Hi, we need a hot air station for surface-mount rework: a mains box for the bench with a hand-held gun. Phone and board repairers ask for one, and so do colleges, who want to run ten off one 16 A, 230 V circuit. The jet should be adjustable from 200 to 400 °C, with 20 l/min at the hottest setting, and the air must turn down below 10 l/min so that small parts stay put. I reckon on 3,000 a year. Dealers will pay about 160 euros, so it can't cost us more than 80 to make.

Benches are crowded: 300 x 300 mm for the whole thing with all that sticks out, not counting the gun and the cables. People carry it to the job in one hand, so keep it under 6 kg with its mains cord. The gun is held for half an hour at a time, so under 300 g, and it should stand a 15 N push at the tip, because they will lever with it. They put it down hot dozens of times a day. It needs a place on the station where the jet can't hurt anyone or the bench, and which doesn't bend if somebody leans on it with 30 N. It must take the clamp-on nozzles they already own, with a 22 mm seat. Between jobs they should be able to swap one ready-fitted nozzle for another without a tool, with less than 10 N of finger force. Heaters burn out, so a technician must be able to change one with hand tools.

It's an earthed appliance for indoor use, to EN 60335-1 and part 2-45. The mains cord unplugs at an IEC 60320 C14 inlet, as a 120 V version will follow with its own cord. We have what any bench equipment firm has: machining, sheet metal and electronics assembly of our own, with moulders, die casters, press shops, extruders, platers and catalogue suppliers within reach.

## Design

**Heat, air and ten stations on one circuit**

Ten stations on 16 A at 230 V leave 368 W each. The hottest duty is 20 l/min at 400 °C: 0.4 g/s x 1.03 J/gK x 380 K = 157 W in the air. I allow 40 W for losses, so about 200 W. A bought ceramic element of 220 ohm gives 230²/220 = 240 W. With a 28 W pump, up to 11 W in its load resistor and a few watts for the controls, the station draws about 280 W, and I rate it at 300. A 700 W element would heat faster, but ten would need 30 A.

The air can come from a fan in the gun or a pump in the box. A fan needs no hose, but the gun comes to about 240 g without one, so motor and impeller would have to weigh under 60 g, and the grip would have to grow round them. I put a diaphragm pump rated at 40 l/min in the box and feed the gun through 7 x 5 silicone hose. The pump weighs 2.1 kg and hums at 50 Hz, so it stands on four soft rubber mounts.

Plain power control of the heater would be cheap, but at constant power, halving the air doubles the temperature rise. So the board reads a thermocouple in the element and acts as a thermostat; one knob sets heat, the other air. The heater is fed through the power switch and a rocker of its own.

**Two folded sheets, and which wall gets the gun**

A moulded case would need tools that I put at 30,000 euros, or 10 euros on each unit in the first year, out of 80. It also couldn't be earthed. I fold the case from two sheets of 1 mm steel, which need no tools of their own. The base is front, floor and back in one; the cover is top and sides. Together they weigh about 1.7 kg. With 1.5 mm sheet the station would come to some 5.75 kg, too near the limit of 6.

The pump stands at the back and its body reaches 120 mm above the bench, which leaves 16 mm under the lid. The board stands upright behind the panel, on the potentiometers and two posts. Laid flat in front of the pump, it would cover the floor vents and need wires to both knobs.

The holder stands out 68 mm. On the front it would make the station 312 mm deep, on the back 326. On the right wall it makes the width 263 mm, screw heads included, so it goes there. It is a cradle of 2 mm stainless 430 with a tray and a 4 mm stop pin welded to it. The gun lies pointing steeply down, and the jet ends in the tray. Cradle and tray stay unpainted because of the heat. A tapped plate welded inside the cover takes the holder's screws, as 1 mm of sheet would not.

**A mouth that opens without a tool**

The 22 mm nozzle seat sits on an adapter that comes off, so a second adapter can wait with its nozzle fitted. A bayonet would drag round on the felt seal at each change. I use two over-centre latches, which pull straight. Each lever draws a sprung wire loop over an ear of the adapter. Shut, the pull passes about 1.6 mm inside the pivot and so holds the lever down. At an estimated 24 N, opening takes 24 x 1.6/23.8 = 1.6 N at the tail.

With the adapter off, fingers can reach the mouth. An earthed stainless guard with six 3.5 mm holes closes it, and the coils end 6.4 mm behind. The guard also carries an 18 mm tube round the element. Air enters the barrel ahead of this tube's rear end, runs back round the end and goes forward through the coils. That keeps cool air along the rear of the shell.

The adapter is 42 mm across its ears. Turned from bar it would take 0.4 kg of stainless for a piece of about 16 g, so I have it deep drawn from 0.6 mm sheet, and the cap and nozzle cup are drawn too. The barrel is stock tube, 32 x 0.8.

**A hot tube in a plastic hand**

The grip is two moulded halves of glass-filled flame-retardant nylon, 28 mm wide. Bolting the barrel straight to it would put hot steel on plastic. A bracket folded from one 1.5 mm stainless strip keeps 15.5 mm between them. Its ends run down into the grip, where a peg locates them and the upper grip screw clamps them. It also carries the earth. The heater's leads go down an earthed tube into the grip and meet the cord in insulated bullet connectors.

**Making and assembling it**

At 3,000 a year the sheets are punched or laser cut and folded, the tubes sawn and laser welded, and only grip and knobs are moulded. The moulded pieces need draft and even walls; the drawn ones need round corners. Pump, element, switches, inlet, mounts and cord sets are bought, and the C14 inlet leaves the cord free for the 120 V version.

The heater tube is welded to the guard, then guard, tubes, bracket and latch bases to the barrel. The element goes in from behind and the cap closes on a felt disc. The leads are joined to the cord, and barrel, hose and cord laid in the left grip half; two screws close the right half on it. Posts and holder plate are welded on before painting. Then the panel parts, board, earth leads and pump go into the base. The carry bar and the holder are screwed to the cover, and eight M4 screws close the case.

**Where it stands against the brief**

- Ten on a circuit: met, 3,000 W or 13 A at the full rating.
- Jet of 200 to 400 °C at 20 l/min: the heat is there on paper at 230 V; to be tested. With the mains 10% low the element gives 195 W, just short of my 200, so it may need fewer ohms. The thermocouple sits in the core and reads well above the jet, so the scale must be calibrated.
- Under 10 l/min: to be tested. At the lowest air and full heat I estimate the element's 240 °C thermal fuse at about 215, which is too close, as its holding temperature lies well below 240. So the board must limit the heat at low air.
- Bench space: met, 263 x 261 mm over holder, knobs and inlet. The plugged-in connector, which I count with its cable, makes it 311 deep; the buyer has yet to be asked if that counts.
- Mass: met, about 4.9 kg against 6. One-handed carrying is to be tried: the bar leaves 24 mm for the fingers, and must rise if that pinches.
- Gun under 300 g: about 240 g estimated, to be weighed.
- 15 N at the tip: to be tested. I expect the bracket to yield from about 18 N, a thin margin that heat may use up, so the 1.5 mm strip must be worked out hot, and thickened if it falls short.
- 30 N on the holder: met on paper when cold. At the tray's far edge it gives 30 x 103/16.7 = 185 MPa in the cradle's tab, against about 260. At 300 °C that drops to near 200, so the tab's temperature must be measured and a thicker tab drawn if it gets that hot. The spot welds want a pull test.
- Safe parking: to be tested. The adapter's rim stops the gun sliding back. Forwards, friction alone would let it slide some 17 mm, until the nozzle met the tray's back and the tray blocked the air, so the cradle's pin stops the grip after about 2 mm.
- 22 mm nozzles: met, the adapter's spigot is 22 mm across.
- Tool-free swap under 10 N: missed for now, for want of a catch on the levers and of a cool-down. 0.4 to 3 N estimated for opening; to be measured, also for shutting, along with how hot the levers get. The loops' pull may scatter from 6 to 42 N. At 0.4 N a sleeve could open a lever and loosen a nozzle at 400 °C, so before release each needs a catch that holds without the loop's pull and still frees under 10 N. Its shape, its spring and its force when hot are still to be worked out.
- Heater change: met, with three screws. The four lead connectors pull apart, but the old element's halves must be cut off and new ones crimped.
- C14 inlet: met. EN 60335: to be tested.
- 80 euros: not costed; quotes and working hours are still to be gathered. Folded case, drawn cups, stock tube and catalogue parts serve it.

Two more weak points stay open. The cap's screw bites in only 0.8 mm of wall, and needs a thicker seat if repeated heater changes strip it. A hard knock takes the pump's mounts to their limit, so the pump needs stops, which aren't in the model yet. The gun has no automatic cool-down, so a nozzle swap could burn fingers. Before release, a switch in the cradle must make the board cut the heat and run the pump until adapter and levers are safe to touch, a run still to be timed, at the price of a wait for heat at the next job. The switch's place, what trips it and how its leads are insulated are still to be worked out. The controller's program is still to be written. The model doesn't yet have the levers' catches or the cradle's switch.

design.py (build123d, millimetres) builds the pieces and their assembly, and ends with product, the parts list, where each made piece names the folder of its shop programs. Its other words: bodies: what moves as one, the first standing still; joins: how the copies of a body hold; joints: a tree, each at 0 in the pose drawn; holds_by: the pair that keeps a setting, or hand, or load; stops: copies that meet at the end of a range; followers: pushed along until they touch; cables: drawn only; order: each copy with the way it comes from, and how far; show: about six seconds of the product at work; beside: lies by the product; pushed: stays until it is moved on; bends: pressed aside as the other moves; yearly: how many are made in a year; spec: the ratings, loads, sizes and flows of such a product. Part 1 of 2:

FILE: design.py
"""Hot air rework station, 230 V 300 W: a steel case with pump and control board, and a pistol-grip gun on hose and cord."""
import math

from build123d import *


# Case
CASE_W, CASE_H, COVER_D, VISOR = 192, 127, 255, 11.5
SHEET, FOOT_H, FOOT_SEAT, FLANGE = 1, 10, 2.8, 16
TOP, SIDE = FOOT_H + CASE_H, CASE_W / 2
FLOOR, WALL_TOP = FOOT_H + SHEET, TOP - 2 * SHEET
FRONT, BACK = VISOR - COVER_D / 2, COVER_D / 2 - 2.5
CASE_SCREWS = [(FRONT + 7.5, 102), (BACK - 7.5, 102), (FRONT + 40, 19), (BACK - 40, 19)]  # y, z
CLINCH_HOLE, COVER_PLAY = 5.4, 0.2  # for M4 clinch nuts; room for two coats of powder
BASE_SIDE, CLEAR = SIDE - SHEET - COVER_PLAY, {3: 3.4, 4: 4.5}
FEET = [(x, y) for x in (-76, 76) for y in (FRONT + 25, BACK - 25)]
VENTS_AT, VENT, VENT_PITCH, VENT_COUNT = (0, -45), (30, 3), 8, 16  # air inlet in the floor
BAR_D, BAR_SPAN, BAR_H, BAR_R, BAR_Y, BAR_TAP = 8, 154, 28, 10, 6, 10
BAR_FEET = [(0, BAR_Y - BAR_SPAN / 2), (0, BAR_Y + BAR_SPAN / 2)]

# Panel: x, z
KNOB_X, KNOB_Z, KNOB_TURN, KNOB_GAP = 24.5, 79.5, 300, 1
KNOBS = [(-KNOB_X, KNOB_Z), (KNOB_X, KNOB_Z)]
TICKS, TICK_R, TICK = 8, 15.5, (4, 0.8)
POWER_AT, HEATER_AT, AIR_AT, CORD_AT = (-71, 39), (69, 100.5), (69, 59.5), (69, 33.5)
POWER = dict(rim=(32, 25), cut=(30.2, 22.2), depth=17, tilt=8, tab=6.3, tabs=[(0, -5.5), (0, 5.5), (10, -5.5), (10, 5.5)])
HEATER = dict(rim=(21, 15), cut=(19.2, 13), depth=12.5, tilt=10, tab=4.8, tabs=[(-7, 0), (0, 0), (7, 0)])  # supply, load, and the neutral of the lamp, which hangs on the load
RIM_T, TAB_L = 2, 8
BUSH_HOLE, BUSH_FLATS, CORD_D = 12, 10.8, 6.8
THREAD_D, THREAD_P, PANEL_HOLE, NUT_AF = 8, 0.75, 8.4, 10  # potentiometers and air fitting
KNOB_D, KNOB_H, KNOB_WALL, SKIRT_D, FLUTES, HUB_L = 20, 15.5, 2, 22.5, 16, 6
SHAFT_D, SHAFT_L, SPLINES, SPLINE_L, KNOB_GRIP = 6, 15.5, 18, 8, 0.2  # the knob squeezes the split shaft
HOSE_D, HOSE_BORE, HOSE_R = 7, 5, 22
FIT_BORE, HEX_L, NECK_D, NECK_L, SHANK_L, RELIEF_D, RELIEF_L = 3.5, 3, 7, 3, 7.5, 6.8, 1.3
POT_NUT, FIT_NUT = (11, 2), (13, 4)  # across flats, thick
BARB_D, BARB_ROOT, BARB_L, BARBS = 5.8, 5, 3.5, 3

# Inside the case
INLET_AT, INLET_CUT, INLET_D = (-70, 39), (27.5, 32), 24  # IEC 60320 C14 with fuse drawer
INLET_PINS = [(-7, 3), (7, 3), (0, 7)]  # live, neutral, earth
BOARD_W, BOARD_H, BOARD_R, BOARD_T, BOARD_GAP = 100, 88, 2, 1.6, 16
POT_PINS, POT_LUGS, POT_HOLE = [(-7.5, 17), (0, 17), (7.5, 17)], [(-12.5, 0), (12.5, 0)], 1.3
POLE, TERMINAL_X, FEED_Y, SENSOR_AT = 7.5, 44, 22.5, (-20, -38)
TERMINALS = {"mains": [(TERMINAL_X, FEED_Y + k * POLE) for k in (0, 1)], "switch": [(-TERMINAL_X, FEED_Y + k * POLE) for k in (1, 0, -1)],
             "pump": [(TERMINAL_X, -FEED_Y - k * POLE) for k in (1, 0, -1)], "heater": [(-TERMINAL_X, -FEED_Y - k * POLE) for k in (0, 1)],
             "sensor": [(SENSOR_AT[0] + k * POLE, SENSOR_AT[1]) for k in (0, 1)]}
BOARD_POSTS, POST_D, POST_TAP = [(s * TERMINAL_X, -39.5) for s in (-1, 1)], 5, 6  # they carry the board under its lower terminals
MOUNT_D, MOUNT_H, MOUNT_PLATE, MOUNT_STUD, MOUNT_TAP = 15, 15, 1.5, 10, 5  # the pump floats on soft rubber, tuned well under its 50 Hz
PUMP_AT, PUMP_SIZE, PUMP_FEET, PUMP_OUT, PUMP_LEADS = (2, 50), (96, 60, 88), (84, 46), (-38, -44, 76), [(52, y, 30) for y in (-4, 4)]
PUMP_SCREWS = [(PUMP_AT[0] + i * PUMP_FEET[0] / 2, PUMP_AT[1] + j * PUMP_FEET[1] / 2) for i in (-1, 1) for j in (-1, 1)]
RESISTOR_AT, RESISTOR_TABS = (64, 15), [(16, y, 26) for y in (-22, 22)]
EARTH_AT, COVER_EARTH_AT, STUD_D = (72, -58), (-10, 100), 4
LUG_T, STAR_T, LOCK_T, WASHER_T, NUT_H = 0.75, 0.8, {3: 0.8, 4: 0.9}, {3: 0.5, 4: 0.8}, {3: 2.4, 4: 3.2}

# Holder
PLATE = 2
BACKING, BACKING_AT = (40, 50, 3), (15, -30)  # a tapped plate is welded behind the cover's wall
HOLDER_AT, HOLDER_TILT, TRAY_TILT = (SIDE, -62, 134), 18, 43
CRADLE_W, CRADLE_LEG, CRADLE_OFF, CRADLE_GAP, CRADLE_H, CRADLE_LIP = 30, 51, 19.5, 40, 40.5, 8.5
CRADLE_X, CRADLE_SCREWS = CRADLE_OFF + CRADLE_GAP / 2, [(CRADLE_W / 2 + s * 10.5, -43) for s in (-1, 1)]
STOP_D, STOP_AT = 4, (22.5, -27)  # y, z of a pin across the cradle, 2 mm ahead of the parked grip's deck
TAB_W, TAB_H, TAB_WELD_Z = 25, 27.5, 22.5  # the tray's arm is spot welded behind the tab
TAB_ANGLE = 90 - TRAY_TILT + HOLDER_TILT
TAB_ROOT = (CRADLE_W + 1.5 * PLATE * math.tan(math.radians(TAB_ANGLE / 2)), PLATE / 2 - CRADLE_H)
TRAY_W, TRAY_H, TRAY_D, TRAY_REACH, TRAY_DROP = 55, 50, 28, 82.5, 11

# Gun: y along the barrel from the back of the cap, z from the barrel's axis
GUN_AT = (361.5, -116, 262)
SKIN, THIN, FOIL = 0.8, 0.6, 0.5
GASKET_T, SQUEEZE, MICA_T, SEAL_T, SEAL_SQUEEZE = 3, 0.9, 2, 1, 0.3
BARREL_D, BARREL_BACK, BARREL_FRONT = 32, FOIL + GASKET_T - SQUEEZE, 81
BARREL_R, CAP_L, CAP_PLAY, CAP_NOTCH_Z = BARREL_D / 2, 14.5, 0.1, -12
CAP_R = BARREL_R + CAP_PLAY + FOIL
CAP_SCREW_Y, CAP_HOLE, CAP_PILOT = 9, 2.4, 1.7  # one screw, on the left
CORE_D, CORE_L, COLLAR_D, COLLAR_L, STEM_D, STEM_L = 16, 57, 20, 3, 6, 17
COILS, COIL_R, COIL_BORE, COIL_D, COIL_WIRE, COIL_SET, PROBE_D = 6, 5, 3.8, 3.6, 0.2, 3, 1.5
HEATER_TUBE_D, HEATER_TUBE_Y, RING_T = 18, BARREL_BACK + STEM_L + COLLAR_L + MICA_T, 1
GUARD_HOLE, SLEEVE_L, LEAD_SET, FUSE_SET = 3.5, 54, 3.5, 1.5  # the leads leave the stem behind the collar; the fuse lies near its cool end
LEADS_Y, LEAD_PITCH, LEAD_D, LEAD_END, CONDUIT_D, CONDUIT_END, BUNG_L = 19, 1.8, 1.2, -10, 6, -38, 6  # the leads run into the grip inside an earthed tube
LEADS = [(i * LEAD_PITCH / 2, j * LEAD_PITCH / 2) for j in (1, -1) for i in (1, -1)]  # heater, then thermocouple
SPLICE_AT, SPLICE_PITCH, SPLICE_D, SPLICE_L = (13.5, -95), (14.5, 7), 5.5, 24
STUB_D, STUB_Y, STUB_END, TUBE_WALL, WELD_PLAY = 5.8, 32.5, -47, 0.5, 0.1
BARREL_HOLES = [(CONDUIT_D + WELD_PLAY, LEADS_Y), (STUB_D + WELD_PLAY, STUB_Y)]  # d, y
BRACKET_W, BRACKET_L, BRACKET_T, SADDLE = 23, 11.5, 1.5, 21
LEG_END, LEG_GAP, PEG, PEG_Z, EARTH_X, WING_TOP, WING_R = -64, 0.1, 4, -54, -2, -36, 4.5
BRACKET_Y, LEG_IN = BARREL_BACK + BRACKET_L / 2, BRACKET_W / 2 - 2 * BRACKET_T - LEG_GAP
EAR_W, EAR_Y, EAR_L, EAR_HOOK = 4, 74.5, 4.5, 15
NOZZLE_Y, NOZZLE_L, JET_BORE, JET_L = 92, 20, 4.4, 26
SPIGOT_D, SPIGOT_END, SPIGOT_HOLE = 22, NOZZLE_Y + NOZZLE_L - SKIN, 12  # the usual 22 mm seat of clamp-on nozzles; its end seals on the cup's floor
SLIT, SLIT_Y, SLIT_GAP, SPIGOT_EASE = 1.2, 10, 6, 0.1  # the cup's slit band grips the spigot, which is eased beyond it
CLAMP_W, CLAMP_T, CLAMP_X, CLAMP_Z, CLAMP_FOOT = 8, 1.2, 6, -16.5, 45
PIVOT, EYE = (BARREL_R + 3.3, 40.5), (BARREL_R + 1.7, 31.5)
LEVER_W, LEVER_X, LEVER_Y, TAIL_Y, TAIL_FLARE, LEVER_OPEN, PIN_D = 9, BARREL_R + 6.8, (28, 43), 17, 9, 94, 1.6
LUG_R, LATCH_PLAY, LATCH_FOOT = 2.3, 0.3, (35, 48)
LOOP_SHORT = 0.4  # the loop is this much too short for its ear, which takes up the play at pin and eyes
WIRE_D, WIRE_R, LOOP_W, LOOP_NOSE_W, LOOP_END, LOOP_BOW, BOW_R = 0.8, 2, 12.4, 7.4, 3.8, (BARREL_R + 6, 55), 85
GRIP_W, GRIP_WALL, DRAFT = 28, 2.2, 1  # two drafted halves that meet in a seam
DECK_W, DECK_TOP, DECK_H, DECK_BACK, DECK_FRONT, DECK_R = 37, -31.5, 9.5, -14.5, 55.5, 1.5
GRIP = [(DECK_BACK, DECK_TOP, 0), (-1.5, -51, 2), (-13, -88.5, 85), (11.5, -149, 21), (39.5, -152, 3), (43, -146.5, 4), (20.5, -120.5, 55), (25.5, -81.5, 48),
        (DECK_FRONT, DECK_TOP - DECK_H, 0), (DECK_FRONT, DECK_TOP, 0)]  # y, z, radius
UPPER_SCREW, LOWER_SCREW, GRIP_SCREW_L, GRIP_PILOT = (25.5, DECK_TOP - DECK_H), (14.5, -106), 19, 2.5  # from the left, into blind bosses
GRIP_SCREWS = [(UPPER_SCREW, GRIP_W / 2), (LOWER_SCREW, GRIP_SCREW_L / 2)]  # y, z, and how far from the parting face the head bears
GRIP_PINS = [(-1, -80), (30, -144)]
BOSS_D, BOSS_Y, BOSS_END, CORD_Y, HOSE_ROOM = 14, 5.5, -138, 19.5, 9
HEX_Z, RIB_T = BOSS_END + SHANK_L, 1.6

BAND_Y, EURO_AT, NEMA_AT, SPARE_Y = -209, (-394, 79, 18.4), (-302, 65, 9), 321

LOW = (Align.CENTER, Align.CENTER, Align.MIN)
HIGH = (Align.CENTER, Align.CENTER, Align.MAX)


def polar(r, angle, at=(0, 0)):
    return at[0] + r * math.cos(math.radians(angle)), at[1] + r * math.sin(math.radians(angle))


def across(y):
    """The plane square to y: its x is x, its y is z, and it faces the front."""
    return Plane.XZ.offset(-y)


def folded(points, t, radius=None):
    """The section of sheet t thick along a middle line; bends have an inside radius of t."""
    with BuildSketch() as section:
        with BuildLine():
            FilletPolyline(*points, radius=radius or 1.5 * t)
        trace(line_width=t)
    return section.sketch


def rounded(corners):
    """A polygon whose corners (u, v, radius) are rounded."""
    with BuildSketch() as outline:
        with BuildLine():
            FilletPolyline(*[c[:2] for c in corners], radius=[c[2] for c in corners], close=True)
        make_face()
    return outline.sketch


def drawn(points, t, corner=2):
    """A drawn cup about y, from the middle line (r, y) of its wall; inside radii are 2 t, and corner x t at its floor."""
    with BuildPart() as cup:
        with BuildSketch():
            add(folded(points, t, [(corner + 0.5) * t] + [2.5 * t] * (len(points) - 3)))
        revolve(axis=Axis.Y)
    return cup.part


def swept(points, radius, d, bore=0):
    """Rod, wire or hose along straight runs and bends."""
    with BuildPart() as rod:
        with BuildLine():
            FilletPolyline(*points, radius=radius)
        with BuildSketch(Plane(points[0], z_dir=Vector(points[1]) - Vector(points[0]))):
            Circle(d / 2)
            if bore:
                Circle(bore / 2, mode=Mode.SUBTRACT)
        sweep()
    return rod.part


def ring(d, bore, h):
    with BuildPart() as part:
        Cylinder(d / 2, h, align=LOW)
        if bore:
            Hole(bore / 2)
    return part.part


def splined(d):
    with BuildSketch() as section:
        Polygon(*[polar(d / 2 - 0.3 * (k % 2), 180 * k / SPLINES) for k in range(2 * SPLINES)], align=None)
    return section.sketch


PANEL = lambda at, out=0: Plane((at[0], FRONT - out, at[1]), x_dir=(0, 0, 1), z_dir=(0, -1, 0)).location
WALL = lambda s, x, at: Plane((s * x, *at), x_dir=(0, 1, 0), z_dir=(s, 0, 0)).location
UNDER = lambda at, z: Location((*at, z), (180, 0, 0))
HOLDER = Location(HOLDER_AT, (-HOLDER_TILT, 0, 0))
TAB = Location((CRADLE_X, *polar(TAB_WELD_Z, TAB_ANGLE, TAB_ROOT)), (HOLDER_TILT - TRAY_TILT, 0, 0))
TRAY = HOLDER * TAB * Pos(0, PLATE / 2, 0)
INLET = Plane((INLET_AT[0], BACK, INLET_AT[1]), x_dir=(-1, 0, 0), z_dir=(0, 1, 0)).location
BOARD = Plane((0, FRONT + SHEET + BOARD_GAP, KNOB_Z), x_dir=(-1, 0, 0), z_dir=(0, 1, 0)).location
PUMP, RESISTOR, GUN = Pos(*PUMP_AT, FLOOR + MOUNT_H), Pos(*RESISTOR_AT, FLOOR), Pos(GUN_AT)
CLINCH_NUTS = [WALL(s, BASE_SIDE - SHEET, at) * Rot(180, 0, 0) for s in (-1, 1) for at in CASE_SCREWS] + [Pos(*at, FLOOR) for at in FEET]
HOLDER_SCREWS = [(HOLDER * Pos(0, *at)).position for at in CRADLE_SCREWS]
CAP_SCREW = WALL(-1, CAP_R, (CAP_SCREW_Y, 0))
TICK_ANGLES = [KNOB_TURN * (k / (TICKS - 1) - 0.5) for k in range(TICKS)]
TICK_PLACES = [PANEL(at) * Rot(0, 0, a) * Pos(TICK_R, 0) for at in KNOBS for a in TICK_ANGLES]


def make_base():
    edge, m = BASE_SIDE - 2 * SHEET, SHEET / 2
    with BuildPart() as base:
        with BuildSketch(Plane.YZ):
            add(folded([(FRONT + m, WALL_TOP), (FRONT + m, FOOT_H + m), (BACK - m, FOOT_H + m), (BACK - m, WALL_TOP)], SHEET))
        extrude(amount=edge, both=True)
        for s in (-1, 1):  # flanges for the cover's screws
            x = s * (BASE_SIDE - m)
            with BuildSketch(Plane.XY.offset(FLOOR + SHEET)):
                for y, way in ((FRONT, 1), (BACK, -1)):
                    add(folded([(0, y + way * m), (x, y + way * m), (x, y + way * FLANGE)], SHEET))
            extrude(amount=WALL_TOP - FLOOR - SHEET)
            with BuildSketch(across(BACK - FLANGE - m)):
                add(folded([(0, FOOT_H + m), (x, FOOT_H + m), (x, FOOT_H + FLANGE)], SHEET))
            extrude(amount=BACK - FRONT - 2 * (FLANGE + m))
        with Locations(*CLINCH_NUTS):
            Hole(CLINCH_HOLE / 2, SHEET)
        with BuildSketch(Plane.XY.offset(FOOT_H)):
            with Locations(*PUMP_SCREWS, RESISTOR_AT):
                Circle(CLEAR[4] / 2)
            with Locations(EARTH_AT):
                Circle(STUD_D / 2)
            with Locations(VENTS_AT), GridLocations(VENT_PITCH, 0, VENT_COUNT, 1):
                SlotOverall(*VENT, rotation=90)
        extrude(amount=SHEET, mode=Mode.SUBTRACT)
        with BuildSketch(across(FRONT)):
            with Locations(CORD_AT):
                Circle(BUSH_HOLE / 2)
                Rectangle(BUSH_FLATS, BUSH_HOLE, mode=Mode.INTERSECT)
            with Locations(*KNOBS, AIR_AT):
                Circle(PANEL_HOLE / 2)
            for at, switch in ((POWER_AT, POWER), (HEATER_AT, HEATER)):
                with Locations(at):
                    Rectangle(*switch["cut"], rotation=90)
        extrude(amount=-SHEET, mode=Mode.SUBTRACT)
        with Locations(INLET):
            Box(*INLET_CUT, SHEET, align=HIGH, mode=Mode.SUBTRACT)
        with Locations(*TICK_PLACES):
            Box(*TICK, 0.2, align=HIGH, mode=Mode.SUBTRACT)
    return base.part


def make_cover():
    x, z, nose = SIDE - SHEET / 2, TOP - SHEET / 2, -COVER_D / 2
    with BuildPart() as cover:
        with BuildSketch(Plane.XZ):
            add(folded([(-x, FOOT_H), (-x, z), (x, z), (x, FOOT_H)], SHEET))
        extrude(amount=COVER_D / 2, both=True)
        with BuildSketch(Plane.YZ):
            Polygon((nose, FOOT_H), (FRONT, FOOT_H), (nose, TOP - 2 * SHEET), align=None)
            with Locations(*CASE_SCREWS):
                Circle(CLEAR[4] / 2)
        extrude(amount=SIDE, both=True, mode=Mode.SUBTRACT)
        with Locations(*[(*at, TOP) for at in BAR_FEET]):
            Hole(CLEAR[4] / 2, SHEET)
        with Locations(*[HOLDER * WALL(1, 0, at) for at in CRADLE_SCREWS]):
            Hole(CLEAR[3] / 2, SHEET)
        with Locations(WALL(-1, SIDE, COVER_EARTH_AT)):
            Hole(STUD_D / 2, SHEET)
    return cover.part


BAR_PATH = [(0, -BAR_SPAN / 2, 0), (0, -BAR_SPAN / 2, BAR_H), (0, BAR_SPAN / 2, BAR_H), (0, BAR_SPAN / 2, 0)]


def make_carry_bar():
    with BuildPart() as bar:
        add(swept(BAR_PATH, BAR_R, BAR_D))
        with Locations(BAR_PATH[0], BAR_PATH[-1]):
            Cylinder(2, BAR_TAP, align=LOW, mode=Mode.SUBTRACT)
            Cylinder(1.65, BAR_TAP + 3, align=LOW, mode=Mode.SUBTRACT)
    return bar.part


def make_cradle():
    """The parked gun's throat lies on the floor's edge and its barrel on the tab, behind which the adapter's rim hooks."""
    m = PLATE / 2
    near, far, floor = CRADLE_OFF - m, CRADLE_OFF + CRADLE_GAP + m, m - CRADLE_H
    with BuildPart() as cradle:
        with BuildSketch(Plane.XZ):
            add(folded([(m, -CRADLE_LEG), (m, -m), (near, -m), (near, floor), (far, floor), (far, -m), (far - m + CRADLE_LIP, -m)], PLATE))
        extrude(amount=-CRADLE_W)
        with BuildSketch(Plane.YZ.offset(CRADLE_X)):
            add(folded([(CRADLE_W / 2, floor), TAB_ROOT, polar(TAB_H, TAB_ANGLE, TAB_ROOT)], PLATE))
        extrude(amount=TAB_W / 2, both=True)
        with Locations(*[WALL(1, m, at) for at in CRADLE_SCREWS]):
            Cylinder(CLEAR[3] / 2, PLATE, mode=Mode.SUBTRACT)
        with Locations(WALL(1, CRADLE_X, STOP_AT)):
            Cylinder((STOP_D + WELD_PLAY) / 2, CRADLE_GAP + 3 * PLATE, mode=Mode.SUBTRACT)
    return cradle.part


def make_cradle_stop():  # it goes through both walls, and meets the grip's deck before the nozzle meets the tray's back
    return ring(STOP_D, 0, CRADLE_GAP + 2 * PLATE)


def make_tray():
    m = PLATE / 2
    low, high, back, mouth, x = m - TRAY_DROP, TRAY_H - TRAY_DROP - m, TRAY_REACH - m, TRAY_REACH - TRAY_D, TRAY_W / 2 - m
    with BuildPart() as tray:
        with BuildSketch(Plane.YZ):
            add(folded([(mouth, high), (back, high), (back, low), (mouth, low)], PLATE))
        extrude(amount=TRAY_W / 2 - 2 * PLATE, both=True)
        with BuildSketch(Plane.XY.offset((low + high) / 2)):
            add(folded([(-x, mouth), (-x, back), (x, back), (x, mouth)], PLATE))
        extrude(amount=TRAY_H / 2 - 2 * PLATE, both=True)
        for s, z in ((-1, low), (1, high)):  # the walls reach into the corners
            with Locations((0, mouth, z)):
                Box(TRAY_W - 2 * PLATE - 1.2, TRAY_D - 2 * PLATE, PLATE, align=(Align.CENTER, Align.MIN, Align.CENTER))
            with Locations((s * x, mouth, (low + high) / 2)):
                Box(PLATE, TRAY_D - 2 * PLATE, TRAY_H, align=(Align.CENTER, Align.MIN, Align.CENTER))
        with BuildSketch(Plane.YZ):  # arm to the cradle's tab
            add(folded([(mouth, low), (m, low), (m, TAB_H - TAB_WELD_Z)], PLATE))
        extrude(amount=TAB_W / 2, both=True)
    return tray.part


def make_holder_plate():
    with BuildPart() as plate:
        with Locations(BACKING_AT):
            Box(*BACKING, align=HIGH)
        with Locations(*CRADLE_SCREWS):
            Hole(1.5)
    return plate.part


def make_knob():
    r, roof = KNOB_D / 2, KNOB_H - KNOB_WALL
    with BuildPart() as knob:
        Cone(r, r - 0.5, KNOB_H, align=LOW)
        fillet(knob.edges().sort_by(Axis.Z)[-1], 0.6)
        Cylinder(SKIRT_D / 2, KNOB_WALL, align=LOW)
        with PolarLocations(r - 0.7, FLUTES):
            Cone(1.5, 1.25, roof, align=LOW)
        Cone(r - KNOB_WALL + 0.3, r - KNOB_WALL, roof, align=LOW, mode=Mode.SUBTRACT)
        with Locations((0, 0, roof)):  # hub, pushed on the 6 mm, 18-tooth splined shaft
            Cone(4.5, 4.65, HUB_L, align=HIGH)
        with BuildSketch(Plane.XY.offset(roof)):
            add(splined(SHAFT_D - KNOB_GRIP))
        extrude(amount=-HUB_L, taper=-DRAFT / 2, mode=Mode.SUBTRACT)
        with Locations((r - 2.5, 0, KNOB_H)):  # pointer
            Hole(0.8, 0.4)
    return knob.part


def barbs(z, way):
    """The outline (r, z) of a tail for hose of 5 mm bore, from its root."""
    return [(d / 2, z + way * (k + end) * BARB_L) for k in range(BARBS) for d, end in ((BARB_ROOT, 0), (BARB_ROOT, 0.3), (BARB_D, 0.3), (BARB_D, 0.4))] + [(BARB_ROOT / 2, z + way * BARBS * BARB_L)]


HEX = [(NUT_AF / 2 + 1, 0.6), (NUT_AF / 2 - 0.1, 0)]  # the hexagon's chamfer

NOSE = [*[(r, HEX_L - z) for r, z in HEX], (NECK_D / 2, HEX_L), (NECK_D / 2, HEX_L + NECK_L), *barbs(HEX_L + NECK_L, 1)]
TAIL = [*HEX, (RELIEF_D / 2, 0), (RELIEF_D / 2, -RELIEF_L), (THREAD_D / 2, -RELIEF_L), (THREAD_D / 2, 0.5 - SHANK_L), (THREAD_D / 2 - 0.5, -SHANK_L), *barbs(-SHANK_L, -1)]


def make_air_fitting():
    with BuildPart() as fitting:
        with BuildSketch(Plane.XZ):
            Polygon((FIT_BORE / 2, TAIL[-1][1]), *TAIL[::-1], *NOSE, (FIT_BORE / 2, NOSE[-1][1]), align=None)
        revolve(axis=Axis.Z)
        with BuildSketch():
            RegularPolygon(NUT_AF / 2, 6, major_radius=False)
        extrude(amount=2 * (SHANK_L + BARBS * BARB_L), both=True, mode=Mode.INTERSECT)
    return fitting.part

def make_board():  # speed control of the pump and thermostat of the heater, on their potentiometers and two posts
    with BuildPart() as board:
        with BuildSketch():
            RectangleRounded(BOARD_W, BOARD_H, BOARD_R)
            with GridLocations(2 * KNOB_X, 0, 2, 1), Locations(*POT_PINS, *POT_LUGS):
                Circle(POT_HOLE / 2, mode=Mode.SUBTRACT)
            with Locations(*BOARD_POSTS):
                Circle(1.6, mode=Mode.SUBTRACT)
        extrude(amount=BOARD_T)
    return board.part


# Middle lines (r, y) of the drawn cups; their corners are round
CAP, CAP_CORNER = [(0, FOIL / 2), (CAP_R - FOIL / 2, FOIL / 2), (CAP_R - FOIL / 2, CAP_L)], 0.6  # restruck nearly square
RIM_R, SPIGOT_R, CUP_R, STEP_Y = BARREL_R + 0.2 + THIN / 2, SPIGOT_D / 2 - THIN / 2, SPIGOT_D / 2 + SKIN / 2, BARREL_FRONT + SEAL_T - SEAL_SQUEEZE + THIN / 2
ADAPTER = [(SPIGOT_HOLE / 2, SPIGOT_END - THIN / 2), (SPIGOT_R - SPIGOT_EASE, SPIGOT_END - THIN / 2), (SPIGOT_R - SPIGOT_EASE, NOZZLE_Y + SLIT_Y), (SPIGOT_R, NOZZLE_Y + CLAMP_W),
           (SPIGOT_R, STEP_Y), (RIM_R, STEP_Y), (RIM_R, EAR_Y), polar(EAR_L, EAR_HOOK, (RIM_R, EAR_Y))]
EAR_ROOT = EAR_Y + 2.5 * THIN * math.tan(math.radians(45 + EAR_HOOK / 2))
JET_D, CUP_END = JET_BORE + 2 * TUBE_WALL, NOZZLE_Y + NOZZLE_L
CUP = [((JET_D + WELD_PLAY) / 2, CUP_END - SKIN / 2), (CUP_R, CUP_END - SKIN / 2), (CUP_R, NOZZLE_Y)]
CUP_SLIT = (SLIT_GAP, SLIT_Y + 1), (0, NOZZLE_Y + SLIT_Y / 2)


def make_barrel():
    with BuildPart() as barrel:
        with BuildSketch(across(BARREL_FRONT)):
            Circle(BARREL_R)
            Circle(BARREL_R - SKIN, mode=Mode.SUBTRACT)
        extrude(amount=BARREL_FRONT - BARREL_BACK)
        for d, y in BARREL_HOLES:
            with Locations((0, y, 0)):
                Cylinder(d / 2, BARREL_D, align=HIGH, mode=Mode.SUBTRACT)
        with Locations(CAP_SCREW):
            Hole(CAP_PILOT / 2, 4 * SKIN)
    return barrel.part


def make_barrel_ring():  # an earthed guard in the barrel's mouth: it keeps fingers off the live element, and the mica sleeve in its tube
    with BuildPart() as guard:
        Cylinder(BARREL_R - SKIN - WELD_PLAY / 2, RING_T, align=LOW)
        with PolarLocations(COIL_R, COILS):
            Hole(GUARD_HOLE / 2)
    return guard.part


def make_cap():
    with BuildPart() as cap:
        add(drawn(CAP, FOIL, CAP_CORNER))
        with Locations((0, BARREL_BACK - 0.1 + CAP_L / 2, CAP_NOTCH_Z)):  # clears the bracket
            Box(BARREL_D, CAP_L, BARREL_R, align=HIGH, mode=Mode.SUBTRACT)
        with Locations(CAP_SCREW):
            Hole(CAP_HOLE / 2, 4 * FOIL)
    return cap.part


def make_adapter():
    with BuildPart() as adapter:
        add(drawn(ADAPTER, THIN))
        with BuildSketch(across(EAR_ROOT)):  # the flange is trimmed to two ears
            Circle(2 * RIM_R)
            Rectangle(4 * RIM_R, EAR_W, mode=Mode.SUBTRACT)
        extrude(amount=EAR_L, mode=Mode.SUBTRACT)
    return adapter.part


def make_nozzle_cup():
    with BuildPart() as cup:
        add(drawn(CUP, SKIN))
        with Locations(CUP_SLIT[1]):
            Box(*CUP_SLIT[0], SPIGOT_D, align=HIGH, mode=Mode.SUBTRACT)
        with Locations((0, NOZZLE_Y + SLIT_Y, 0)):
            Box(2 * SPIGOT_D, SLIT, SPIGOT_D, align=HIGH, mode=Mode.SUBTRACT)
    return cup.part


def make_clamp_ear():
    touch = polar(CUP_R + SKIN / 2 + CLAMP_T / 2, CLAMP_FOOT - 90)
    knee = (CLAMP_X, touch[1] - (touch[0] - CLAMP_X) * math.tan(math.radians(CLAMP_FOOT)))
    with BuildPart() as ear:
        with BuildSketch(Plane.XZ):
            add(folded([(CLAMP_X, CLAMP_Z - CLAMP_W / 2), knee, polar(3, CLAMP_FOOT, touch)], CLAMP_T))
        extrude(amount=CLAMP_W / 2, both=True)
        with Locations(WALL(1, 0, (0, CLAMP_Z))):
            Hole(1.6)
    return ear.part


def make_nozzle_tube():
    return ring(JET_D, JET_BORE, JET_L + SKIN)


def make_air_stub():
    return ring(STUB_D, STUB_D - 2 * TUBE_WALL, -STUB_END - BARREL_R + 2 * SKIN)


def make_lead_tube():  # it ends flush with the barrel's bore
    return ring(CONDUIT_D, CONDUIT_D - 2 * TUBE_WALL, -CONDUIT_END - BARREL_R + SKIN + 0.3)


def make_heater_tube():  # it stands on the barrel ring; the air runs back round its end, and forward through the element in it
    return ring(HEATER_TUBE_D, HEATER_TUBE_D - 2 * TUBE_WALL, BARREL_FRONT - RING_T - HEATER_TUBE_Y)


def make_bracket():
    """One strip, folded into a frame that stands on the deck; its two ends run down into the grip side by side."""
    m, bend, tip = BRACKET_T / 2, 1.5 * BRACKET_T, UPPER_SCREW[0] + WING_R
    x, r, inner, floor, foot = BRACKET_W / 2 - m, BARREL_R + m, -LEG_IN - m, DECK_TOP + m, LEG_END + m
    vee = -r / math.cos(math.radians(SADDLE))
    knee = vee + x * math.tan(math.radians(SADDLE))
    with BuildPart() as bracket:
        with BuildSketch(across(tip)):
            add(folded([(-x, PEG_Z - 1.5 * PEG), (-x, knee), (0, vee), (x, knee), (x, floor), (inner, floor), (inner, foot), (EARTH_X + 5, foot)], BRACKET_T, [bend, r, bend, bend, bend, bend]))
        extrude(amount=tip - BARREL_BACK)
        with BuildSketch(Plane.YZ):  # the ends sit on a peg, and their wings reach under the deck to the upper screw
            with Locations((BRACKET_Y, 0)):
                Rectangle(BRACKET_L, 2 * (BRACKET_T - LEG_END))
            add(rounded([(BRACKET_Y, WING_TOP, 0), (tip, WING_TOP, 2), (tip, UPPER_SCREW[1] - WING_R, 2), (BRACKET_Y, PEG_Z, 0)]))
            with Locations((BRACKET_Y, PEG_Z)):
                Rectangle(PEG + 0.1, PEG + 0.1, mode=Mode.SUBTRACT)
            with Locations(UPPER_SCREW):
                Circle(1.6, mode=Mode.SUBTRACT)
        extrude(amount=BRACKET_W, both=True, mode=Mode.INTERSECT)
        with Locations((EARTH_X, BRACKET_Y, foot)):
            Hole(CLEAR[3] / 2, BRACKET_T)
    return bracket.part


def make_latch_base():
    width = LEVER_W - 2 * (SKIN + LATCH_PLAY)
    with BuildPart() as base:
        with BuildSketch(across(PIVOT[1])), Locations((BARREL_R + LEVER_W, 0)):
            RectangleRounded(2 * LEVER_W, width, 2 * THIN)
            RectangleRounded(2 * LEVER_W - 2 * THIN, width - 2 * THIN, THIN, mode=Mode.SUBTRACT)
        extrude(amount=LUG_R, both=True)
        with BuildSketch():
            with Locations((PIVOT[0] - LEVER_W / 2, PIVOT[1])):
                SlotCenterToCenter(LEVER_W, 2 * LUG_R)
            with Locations(PIVOT):
                Circle(PIN_D / 2 + 0.1, mode=Mode.SUBTRACT)
        extrude(amount=LEVER_W, both=True, mode=Mode.INTERSECT)
        with Locations((BARREL_R + THIN / 2, sum(LATCH_FOOT) / 2, 0)):
            Box(THIN, LATCH_FOOT[1] - LATCH_FOOT[0], width - 4 * THIN)
    return base.part


def make_latch_lever():
    z, x, (back, front) = LEVER_W / 2 - SKIN / 2, LEVER_X - SKIN / 2, LEVER_Y
    heel, web, root = math.sqrt(BARREL_R ** 2 - (z - SKIN / 2) ** 2), z - 1.5 * SKIN, back - SKIN  # the heel stops on the barrel
    with BuildPart() as tail:
        with BuildSketch():
            add(folded([(x, back), (x, root), (x + (root - TAIL_Y) * math.tan(math.radians(TAIL_FLARE)), TAIL_Y)], SKIN))
        extrude(amount=web, both=True)
        with BuildSketch(Plane((x, root, 0), x_dir=polar(1, TAIL_FLARE - 90), z_dir=polar(1, TAIL_FLARE))):
            with Locations((SKIN, 0)):
                RectangleRounded(root - TAIL_Y - SKIN / 2, LEVER_W, 0.5, align=(Align.MIN, Align.CENTER))
        extrude(amount=SKIN / 2, both=True)
    with BuildPart() as lever:
        with BuildSketch(across(front)):
            add(folded([(heel, -z), (x, -z), (x, z), (heel, z)], SKIN))
        extrude(amount=front - back)
        with BuildSketch():
            Polygon((heel, EYE[1]), (PIVOT[0] - LUG_R, front), (heel, front), align=None)
            with Locations(PIVOT):
                Circle(PIN_D / 2 + 0.1)
            with Locations(EYE):
                Circle(WIRE_D / 2 + 0.15)
        extrude(amount=LEVER_W, both=True, mode=Mode.SUBTRACT)
        add(tail.part)
    return lever.part


# Middle line of the latch loop: it hangs in the lever, curves out as a spring and hooks over the adapter's ear
HOOK = (RIM_R + 2.5 * THIN - 0.1, EAR_ROOT - 2 * THIN + WIRE_D / 2 - LOOP_SHORT)
HALF_LOOP = [(*EYE, LOOP_W / 2 - LOOP_END), (*EYE, LOOP_W / 2), (*LOOP_BOW, LOOP_W / 2), (*HOOK, LOOP_NOSE_W / 2)]
LOOP, LOOP_RADII = HALF_LOOP + [(x, y, -z) for x, y, z in HALF_LOOP[::-1]], 2 * [WIRE_R, BOW_R, WIRE_R]


def make_latch_loop():
    return swept(LOOP, LOOP_RADII, WIRE_D)


def grip_body(inset=0):
    """Half of the grip, to +x of its parting face; with an inset, the room inside it."""
    slant = DECK_BACK + DECK_H * (GRIP[1][0] - DECK_BACK) / (DECK_TOP - GRIP[1][1])
    deck = [GRIP[0], (slant, DECK_TOP - DECK_H, 0), *GRIP[-2:]]
    with BuildPart() as body:
        for corners, width in ((GRIP, GRIP_W), (deck, DECK_W)):
            with BuildSketch(Plane.YZ):
                add(rounded(corners))
                if inset:
                    offset(amount=-inset, kind=Kind.INTERSECTION)
            extrude(amount=width / 2 - inset, dir=(1, 0, 0), taper=DRAFT)
        if not inset:
            fillet(body.faces().sort_by(Axis.X)[-1].edges().sort_by(Axis.Z)[-1], DECK_R)
        with Locations((0, BOSS_Y, BOSS_END + inset)):
            Cylinder(BOSS_D / 2 - inset, 42 - inset, align=LOW)
        split(bisect_by=Plane.YZ)
    return body.part


def grip_recesses(side):
    """On the left the seats of the screws' heads; on the right the small hole that cores out the upper boss."""
    with BuildPart() as recesses:
        for at, depth, r in [(UPPER_SCREW, GRIP_W / 4, 1.3)] if side > 0 else [(*screw, 3) for screw in GRIP_SCREWS]:
            with BuildSketch(Plane.YZ.offset(depth)), Locations(at):
                Circle(r)
            extrude(amount=DECK_W / 2, taper=-DRAFT)
    return recesses.part


def post(d, h):
    return Cone(d / 2, d / 2 + h * math.tan(math.radians(DRAFT)), h, align=LOW)


def grip_half(side):
    floor = GRIP_W / 2 - GRIP_WALL
    with BuildPart() as inside:  # bosses, peg and ribs
        with Locations(WALL(1, 0, LOWER_SCREW)):
            post(6.4, DECK_W / 2)
        with Locations(*[WALL(1, 0, at) for at in GRIP_PINS]):
            post(4.4, floor + 1)
        if side > 0:
            with Locations(WALL(1, -LEG_IN, UPPER_SCREW)):
                post(5.8, DECK_W)
        else:
            with Locations(WALL(1, BRACKET_W / 2, UPPER_SCREW), WALL(1, GRIP_SCREW_L / 2 - GRIP_WALL, LOWER_SCREW)):
                post(10, DECK_W / 2)
            with BuildSketch(Plane.YZ.offset(LEG_IN - 0.5)), Locations((BRACKET_Y, PEG_Z)):
                Rectangle(PEG - 0.1, PEG - 0.1)
            extrude(amount=2 * GRIP_WALL, taper=-DRAFT)
        with BuildSketch(Plane.YZ):  # two ribs shut in the fitting's hexagon and pinch the cord
            with Locations((CORD_Y, HEX_Z + HEX_L / 2 + 0.1)), GridLocations(0, HEX_L + RIB_T + 0.1, 1, 2):
                Rectangle(2 * GRIP_W, RIB_T - 0.1)
            with Locations((BOSS_Y, BOSS_END + GRIP_WALL)):  # the wall behind the heel's hollow
                Rectangle(HOSE_ROOM + 2 * GRIP_WALL, 2 * SHANK_L, align=(Align.CENTER, Align.MAX))
        extrude(amount=floor + 1, taper=-DRAFT / 2)
    with BuildPart() as half:
        add(grip_body())
        add(grip_body(GRIP_WALL) - inside.part, mode=Mode.SUBTRACT)
        if side > 0:
            with Locations(WALL(1, -LEG_IN, UPPER_SCREW)):  # this boss reaches across, and clamps the bracket's wings to the left half
                post(5.8, LEG_IN + 1)
            for at, seat in GRIP_SCREWS:
                with BuildSketch(Plane.YZ.offset(GRIP_SCREW_L - seat + 1)), Locations(at):
                    Circle(GRIP_PILOT / 2 - 0.1)
                extrude(amount=-GRIP_SCREW_L, taper=-DRAFT / 2, mode=Mode.SUBTRACT)
        else:
            with Locations(*[WALL(1, 0, at) for at, _ in GRIP_SCREWS]):
                Cone(CLEAR[3] / 2 + 0.2, CLEAR[3] / 2, DECK_W / 2, align=LOW, mode=Mode.SUBTRACT)
            with BuildSketch(Plane.YZ.offset(BRACKET_W / 2 + 0.15)), Locations((BRACKET_Y, DECK_TOP)):  # the bracket's floor covers this window
                Rectangle(BRACKET_L + 0.3, 2 * GRIP_WALL + 1)
            extrude(amount=-BRACKET_W, taper=-DRAFT / 2, mode=Mode.SUBTRACT)
        add(grip_recesses(side), mode=Mode.SUBTRACT)
        with Locations(*[WALL(1, 0, at) for at in GRIP_PINS]):
            Cylinder(1.1, 3, align=LOW, mode=Mode.SUBTRACT) if side > 0 else Cylinder(1, 2.5, align=HIGH)
        for y, d in ((LEADS_Y, CONDUIT_D), (STUB_Y, STUB_D)):
            with Locations((0, y, DECK_TOP)):
                Cylinder(d / 2 + 0.3, 2 * GRIP_WALL + 1, mode=Mode.SUBTRACT)
        with Locations((0, BOSS_Y, HEX_Z)):
            Cylinder(THREAD_D / 2 + 0.1, 2 * SHANK_L, mode=Mode.SUBTRACT)
        with BuildSketch(Plane.XY.offset(HEX_Z)):
            with Locations((0, BOSS_Y)):
                RegularPolygon(NUT_AF / 2 + 0.15, 6, major_radius=False)
        extrude(amount=HEX_L + 0.2, mode=Mode.SUBTRACT)
        with Locations((0, BOSS_Y, BOSS_END)):  # the heel is hollowed, so that the hose goes right home on its barbs
            Cylinder(HOSE_ROOM / 2, 2 * SHANK_L, align=HIGH, mode=Mode.SUBTRACT)
        with Locations((0, CORD_Y, HEX_Z)):
            Cylinder(CORD_D / 2 - 0.7, 2 * SHANK_L, mode=Mode.SUBTRACT)
        with Locations((0, CORD_Y, BOSS_END)):
            Cylinder(CORD_D / 2 + 0.1, 2 * SHANK_L, align=HIGH, mode=Mode.SUBTRACT)
    return half.part


def make_grip_right():
    return grip_half(1)


def make_grip_left():
    return mirror(grip_half(-1), Plane.YZ)


# Bought parts
def make_screw(d, length):
    """Pan head with a cross recess: ISO 7045, or a tapping screw."""
    wide, high = {2.2: (4.2, 1.8), 2.9: (5.5, 2.4), 3: (5.6, 2.4), 4: (8, 3.1)}[d]
    with BuildPart() as screw:
        Cylinder(wide / 2, high, align=LOW)
        fillet(screw.edges().sort_by(Axis.Z)[-1], high / 2)
        Cylinder(d / 2, length, align=HIGH)
        with Locations((0, 0, high)), PolarLocations(0, 2, angular_range=180):
            Box(wide / 2, d / 5, high, mode=Mode.SUBTRACT)
    return screw.part


def make_nut(d, flats, h, sides=6):
    with BuildPart() as nut:
        with BuildSketch():
            RegularPolygon(flats / 2, sides, major_radius=False, rotation=45 * (sides == 4))
            Circle(d / 2, mode=Mode.SUBTRACT)
        extrude(amount=h)
    return nut.part


def make_clinch_nut():
    with BuildPart() as nut:
        Cylinder(3.95, 2, align=LOW)
        Cylinder(CLINCH_HOLE / 2, 0.9, align=HIGH)
        Hole(2)
    return nut.part


def make_rivet():
    with BuildPart() as rivet:
        with Locations((0, 0, -LEVER_W / 2)):
            Cylinder(1.4, LEVER_W + 1.9)
            fillet(rivet.edges().filter_by(GeomType.CIRCLE), 0.9)
            Box(4, 4, LEVER_W, mode=Mode.SUBTRACT)
            Cylinder(PIN_D / 2, LEVER_W)
    return rivet.part


def make_ring_terminal(d):
    with BuildPart() as lug:
        Cylinder(d, LUG_T, align=LOW)
        Box(d + 3, 2.8, LUG_T, align=(Align.MIN, Align.CENTER, Align.MIN))
        Hole(d / 2 + 0.15)
        with Locations(Location((d + 2.5, 0, 1.65), (0, 90, 0))):
            add(ring(3.3, 1.8, 5))
    return lug.part


def make_foot():
    with BuildPart() as foot:
        Cone(8.5, 10, FOOT_H, align=HIGH)
        fillet(foot.edges().sort_by(Axis.Z)[0], 1)
        with Locations(UNDER((0, 0), -FOOT_H)):
            CounterBoreHole(2.15, 4.5, FOOT_H - FOOT_SEAT)
    return foot.part


def make_switch(rim, cut, depth, tab, tabs, **_):
    end = cut[0] / 2
    with BuildPart() as housing:
        Box(*rim, RIM_T, align=LOW)
        chamfer(housing.faces().sort_by(Axis.Z)[-1].edges(), 0.5)
        Box(cut[0] - 0.3, cut[1] - 0.3, depth, align=HIGH)
        with BuildSketch(Plane.XZ):  # snap wedges
            Polygon((end - 0.2, -0.8), (end + 0.1, -SHEET), (end + 0.6, -3), (end - 0.2, -8), align=None)
            mirror(about=Plane.YZ)
        extrude(amount=cut[1] / 5, both=True)
        Box(cut[0] - 2.3, cut[1] - 1.7, 11, mode=Mode.SUBTRACT)
        with Locations((0, 0, RIM_T / 2)):
            Cylinder(0.65, cut[1] - 0.8, rotation=(90, 0, 0), mode=Mode.SUBTRACT)
        with Locations(*[(*at, -depth) for at in tabs]):
            Box(0.8, tab, TAB_L, align=HIGH)
    return housing.part


def make_rocker(cut, tilt, **_):
    r = cut[0] / 2 - 1.3
    with BuildPart() as rocker:
        with BuildSketch(Plane.XZ):
            Circle(r)
            Polygon((0, r / 4), (r, r / 3), (r, -2), (-r, -2), (-r, r / 3), align=None, mode=Mode.INTERSECT)
        extrude(amount=cut[1] / 2 - 1, both=True)
        Cylinder(0.6, cut[1] - 0.9, rotation=(90, 0, 0))
    return rocker.part


def make_potentiometer():
    with BuildPart() as pot:
        Cylinder(12, 10, align=HIGH)
        Cylinder(THREAD_D / 2, 6, align=LOW)
        with Locations((9, 0, -3)):
            Box(19, 19, 1.5)
        with Locations(*[(y, x, -2.5) for x, y in POT_PINS + POT_LUGS]):
            Cylinder(0.6, BOARD_GAP + BOARD_T - 1, align=HIGH)
        Cylinder(SHAFT_D / 2 + 0.05, 12, mode=Mode.SUBTRACT)
        with Locations((0, 0, -4)):
            Cylinder(8.1, 4, mode=Mode.SUBTRACT)
    return pot.part


def make_potentiometer_shaft():
    with BuildPart() as shaft:
        with Locations((0, 0, SHAFT_L - SPLINE_L)):
            Cylinder(SHAFT_D / 2, SHAFT_L - SPLINE_L + 5.9, align=HIGH)
        with BuildSketch(Plane.XY.offset(SHAFT_L)):
            add(splined(SHAFT_D))
            Rectangle(SHAFT_D, 1, mode=Mode.SUBTRACT)
        extrude(amount=-SPLINE_L)
        with Locations((0, 0, -4)):  # rotor
            Cylinder(8, 3.8)
    return shaft.part


def make_bush():
    with BuildPart() as bush:
        with BuildSketch(Plane.XZ):
            Polygon((0, 3), (0, -9.6), (5.1, -9.6), (6.5, -SHEET - 0.1), (5.9, -SHEET - 0.1), (5.9, 3), align=None)
        revolve(axis=Axis.Z)
        Box(20, BUSH_FLATS - 0.2, 20, mode=Mode.INTERSECT)
        Cylinder(7.5, 3, align=LOW)
        with BuildSketch():
            RectangleRounded(11, 9.5, 3)
        extrude(amount=6.4)
        Hole(CORD_D / 2 - 0.2)
    return bush.part


def c13_section(play=0):
    """IEC 60320 C13 nose; with play, the C14 inlet's mouth."""
    w, h = 11.5 + play, 7.8 + play
    return rounded([(-w, -h, 1), (w, -h, 1), (w, h - 5, 1), (w - 5, h, 1), (5 - w, h, 1), (-w, h - 5, 1)])

def make_inlet():
    with BuildPart() as inlet:
        Box(31, 36, 3, align=LOW)
        Box(INLET_CUT[0] - 0.4, INLET_CUT[1] - 0.4, INLET_D, align=HIGH)
        with BuildSketch(Plane.XZ):  # snap wedges
            Polygon((13, -SHEET - 0.1), (14.5, -SHEET - 0.1), (13, -8), align=None)
            mirror(about=Plane.YZ)
        extrude(amount=4, both=True)
        with BuildSketch(Plane.XY.offset(3)):
            with Locations((0, 5)):
                add(c13_section(0.1))
        extrude(amount=-16.5, mode=Mode.SUBTRACT)
        with Locations((0, -10.2, 3)):  # fuse drawer
            Box(24, 8, 1, mode=Mode.SUBTRACT)
        with Locations(*[(*at, -INLET_D) for at in INLET_PINS]):
            Box(0.8, 6.3, TAB_L, align=HIGH)
    return inlet.part

def make_connector():
    with BuildPart() as connector:
        with BuildSketch():
            add(c13_section())
        extrude(amount=18)
        with BuildSketch(Plane.XY.offset(18)):
            RectangleRounded(25, 18, 1)
        extrude(amount=22, taper=3)
        with Locations((0, 0, 40)):
            Box(25, 18, 5, align=LOW)
            Cone(6, 4.5, 27, align=LOW)
        for k in range(4):  # bend relief
            with BuildSketch(Plane.XY.offset(46 + 5.5 * k)):
                RectangleRounded(15 - k, 14 - k, 4)
            extrude(amount=4)
    return connector.part


def make_euro_plug():
    """CEE 7/7, angled: the pins point to +z, the cord leaves along +y."""
    with BuildPart() as plug:
        Cylinder(EURO_AT[2], 18, align=HIGH)
        with GridLocations(2 * EURO_AT[2], 0, 2, 1):
            Box(5, 5.4, 36, mode=Mode.SUBTRACT)
        with GridLocations(0, 2 * EURO_AT[2], 1, 2):
            Box(9, 5, 36, mode=Mode.SUBTRACT)
        with Locations((0, -10, 0)):
            Hole(2.6, 16)
        with Locations((0, 0, -18)):
            Cone(13, EURO_AT[2], 14, align=HIGH)
        with Locations(Location((0, 0, -25), (-90, 0, 0))):
            Cone(7.5, 6, 28, align=LOW)
            Cylinder(5, 48, align=LOW)
            with Locations(*[(0, 0, 30 + 3.4 * k) for k in range(6)]):
                Cylinder(6.5, 2)
    return plug.part


def make_euro_pins():
    with BuildPart() as pins:
        with GridLocations(19, 0, 2, 1):
            Cylinder(2.4, 19, align=LOW)
        fillet(pins.edges().group_by(Axis.Z)[-1], 2)
    return pins.part


def make_flat_plug():
    """NEMA 5-15P: the blades point to +z, the earth pin lies at +y."""
    with BuildPart() as plug:
        with BuildSketch():
            add(rounded([(-12.5, -9, 1), (12.5, -9, 1), (12.5, 6, 3), (0, 21, 7), (-12.5, 6, 3)]))
        extrude(amount=-14)
        with BuildSketch(Plane.XY.offset(-14)):
            RectangleRounded(24, 17, 2)
        extrude(amount=-14, taper=9)
        with Locations((0, 0, -28)):
            Box(23, 17, 5, align=HIGH)
            Cylinder(5, 9, align=HIGH)
    return plug.part


def make_flat_pins():
    with BuildPart() as pins:
        with Locations((0, 9.9, 0)):
            Cylinder(2.4, 20.6, align=LOW)
        fillet(pins.edges().sort_by(Axis.Z)[-1], 2)
        with Locations((-6.35, -2, 0), (6.35, -2, 0)):
            Box(1.5, 6.35, 17.5, align=LOW)
        with Locations(WALL(1, 0, (-2, 11.7))):
            Hole(1.6)
    return pins.part


def make_pump():
    w, d, h = PUMP_SIZE
    with BuildPart() as pump:
        with Locations((0, 0, 6)):
            Box(w, d, h, align=LOW)
        chamfer(pump.edges().filter_by(Axis.Y).group_by(Axis.Z)[-1], 10)
        with Locations((6, 0, 6 + h / 2)):  # diaphragm heads
            Cylinder(32, d + 16, rotation=(90, 0, 0))
            Cylinder(18, d + 48, rotation=(90, 0, 0))
        with GridLocations(*PUMP_FEET, 2, 2):
            Cylinder(6, 6, align=LOW)
            Cylinder(2, 12, align=LOW, mode=Mode.SUBTRACT)
        with Locations(Location(PUMP_OUT, (-90, 0, 0))):
            Cylinder(6, 16, align=LOW)
            Cylinder(BARB_D / 2, 11, align=HIGH)
            Hole(FIT_BORE / 2)  # from the intake, which draws from the vented case, to the outlet
        with Locations(*PUMP_LEADS):
            Box(8, 0.8, 4.8, align=(Align.MAX, Align.CENTER, Align.CENTER))
    return pump.part


def make_mount_base():
    with BuildPart() as base:
        Cylinder(MOUNT_D / 2, MOUNT_PLATE, align=LOW)
        Cylinder(3, MOUNT_TAP + 1, align=LOW)
        Cylinder(2, MOUNT_TAP, align=LOW, mode=Mode.SUBTRACT)
    return base.part


def make_mount_rubber():
    with BuildPart() as rubber:
        with Locations((0, 0, MOUNT_PLATE)):
            Cylinder(MOUNT_D / 2, MOUNT_H - 2 * MOUNT_PLATE, align=LOW)
        Cylinder(3, MOUNT_TAP + 1, align=LOW, mode=Mode.SUBTRACT)
    return rubber.part


def make_mount_top():
    with BuildPart() as top:
        with Locations((0, 0, MOUNT_H)):
            Cylinder(MOUNT_D / 2, MOUNT_PLATE, align=HIGH)
            Cylinder(2, MOUNT_STUD, align=LOW)
    return top.part


def make_board_post():
    with BuildPart() as post:
        Cylinder(POST_D / 2, BOARD_GAP, align=HIGH)
        Hole(1.5, POST_TAP)
        with Locations((0, 0, -BOARD_GAP)):
            Cylinder(POST_D / 2 + 0.75, 1, align=LOW)
    return post.part


def make_resistor():
    with BuildPart() as resistor:
        with Locations((9, 0, 0)):
            Box(32, 16, SKIN, align=LOW)
        Hole(CLEAR[4] / 2)
        with Locations((RESISTOR_TABS[0][0], 0, SKIN)):
            Box(19, 75, 19, align=LOW)
        with Locations(*RESISTOR_TABS):
            Box(6.3, 0.8, TAB_L, align=HIGH)
    return resistor.part


def make_element():
    """Ceramic core along z: six bores for the coils, one for the thermocouple, a collar, and a stem that carries the leads."""
    with BuildPart() as core:
        Cylinder(CORE_D / 2, CORE_L, align=LOW)
        Cylinder(COLLAR_D / 2, COLLAR_L, align=LOW)
        with PolarLocations(COIL_R, COILS):
            Hole(COIL_BORE / 2)
        for k in range(COILS - 1):  # slots in which the wire crosses to the next bore
            with Locations(coil_link(k)):
                Box(1, COIL_R, 2 * COIL_SET + 2, mode=Mode.SUBTRACT)
        Cylinder(PROBE_D / 2, CORE_L, align=LOW, mode=Mode.SUBTRACT)
        Cylinder(STEM_D / 2, STEM_L, align=HIGH)
        with Locations(Location((0, 0, -LEAD_SET), (-90, 0, 0))), Locations(*LEADS):  # sleeved leads
            Cylinder(LEAD_D / 2, -LEAD_END, align=LOW)
    return core.part


def coil_link(k):
    return Rot(0, 0, 360 * (k + 0.5) / COILS) * Pos(COIL_R * math.cos(math.pi / COILS), 0, CORE_L * (1 - k % 2))


def make_winding():
    with BuildPart() as winding:
        with BuildSketch(Plane.XY.offset(COIL_SET)), PolarLocations(COIL_R, COILS):
            Circle(COIL_D / 2)
            Circle(COIL_D / 2 - COIL_WIRE, mode=Mode.SUBTRACT)
        extrude(amount=CORE_L - 2 * COIL_SET)
        for k in range(COILS - 1):
            with Locations(coil_link(k) * Pos(0, 0, (COIL_SET + 0.7) * (1 if k % 2 else -1))):
                Box(0.6, COIL_R - COIL_D + COIL_WIRE, 0.6)
    return winding.part


def make_thermocouple():
    with BuildPart() as probe:
        Cylinder(PROBE_D / 2, CORE_L + 0.5, align=LOW)
        fillet(probe.edges().sort_by(Axis.Z)[-1], 0.5)
    return probe.part


def make_thermal_fuse():
    with BuildPart() as fuse:
        Cylinder(2, 11, align=LOW)
        chamfer(fuse.edges().sort_by(Axis.Z)[-1], 1.2)
    return fuse.part


def make_bung():
    with BuildPart() as bung:
        Cylinder(CONDUIT_D / 2 - TUBE_WALL + 0.2, BUNG_L, align=LOW)
        with Locations(*LEADS):
            Hole(LEAD_D / 2)
    return bung.part


def make_band():
    with BuildPart() as band:
        with BuildSketch():
            SlotCenterToCenter(HOSE_D, HOSE_D + 1.6)
            SlotCenterToCenter(HOSE_D, HOSE_D - 0.2, mode=Mode.SUBTRACT)
        extrude(amount=5, both=True)
    return band.part


# Places of the copies
at = lambda place, *p: tuple((place * Pos(*p)).position)
BUTT = GUN * Pos(0, BOSS_Y, HEX_Z)
LIE = [(CORD_AT[0] + x, BAND_Y - 200) for x in (0, 130)]
INNER_HOSE = [at(PUMP, *PUMP_OUT), at(PUMP * Pos(PUMP_OUT), 0, -45, 0), (AIR_AT[0], -55, AIR_AT[1]), at(PANEL(AIR_AT), 0, 0, -SHANK_L)]
# The hose is pushed on its barb
OUTER_HOSE = [at(PANEL(AIR_AT), 0, 0, HEX_L + NECK_L), at(PANEL(AIR_AT), 0, 0, 30), *[(AIR_AT[0], BAND_Y + y, CORD_AT[1] + HOSE_D) for y in (15, -60)],
              *[(*p, HOSE_D / 2) for p in LIE], (*at(BUTT, 0, 0, 0)[:2], HOSE_D / 2), at(BUTT, 0, 0, -SHANK_L)]
GRIP_HOSE = [(0, STUB_Y, STUB_END + 10), (0, STUB_Y, STUB_END - 6), (0, BOSS_Y, -96), (0, BOSS_Y, HEX_Z + HEX_L + NECK_L)]
LATCHES = [GUN, GUN * Rot(0, 180, 0)]
ALONG = lambda y: GUN * Location((0, y, 0), (-90, 0, 0))
ELEMENT = ALONG(BARREL_BACK + STEM_L)
CLAMP = GUN * Pos(0, NOZZLE_Y + CLAMP_W / 2 + 0.5, 0)
stack = lambda place, *layers: [place * Pos(0, 0, sum(layers[:k])) for k in range(len(layers) + 1)]
FLOOR_STUD = stack(Pos(*EARTH_AT, FOOT_H), SHEET, LOCK_T[4], LUG_T, NUT_H[4], LUG_T, LUG_T, WASHER_T[4], LOCK_T[4])
COVER_STUD = stack(WALL(1, -SIDE, COVER_EARTH_AT), SHEET, LOCK_T[4], LUG_T, WASHER_T[4], LOCK_T[4])
STUDS = [FLOOR_STUD, COVER_STUD]
# The inlet's earth lies under a nut of its own; then the gun's, and both ends of the cover's lead
EARTH_LUGS = [p * Rot(0, 0, a) for p, a in ((FLOOR_STUD[2], 180), (FLOOR_STUD[4], -90), (FLOOR_STUD[5], -135), (COVER_STUD[2], -90))]
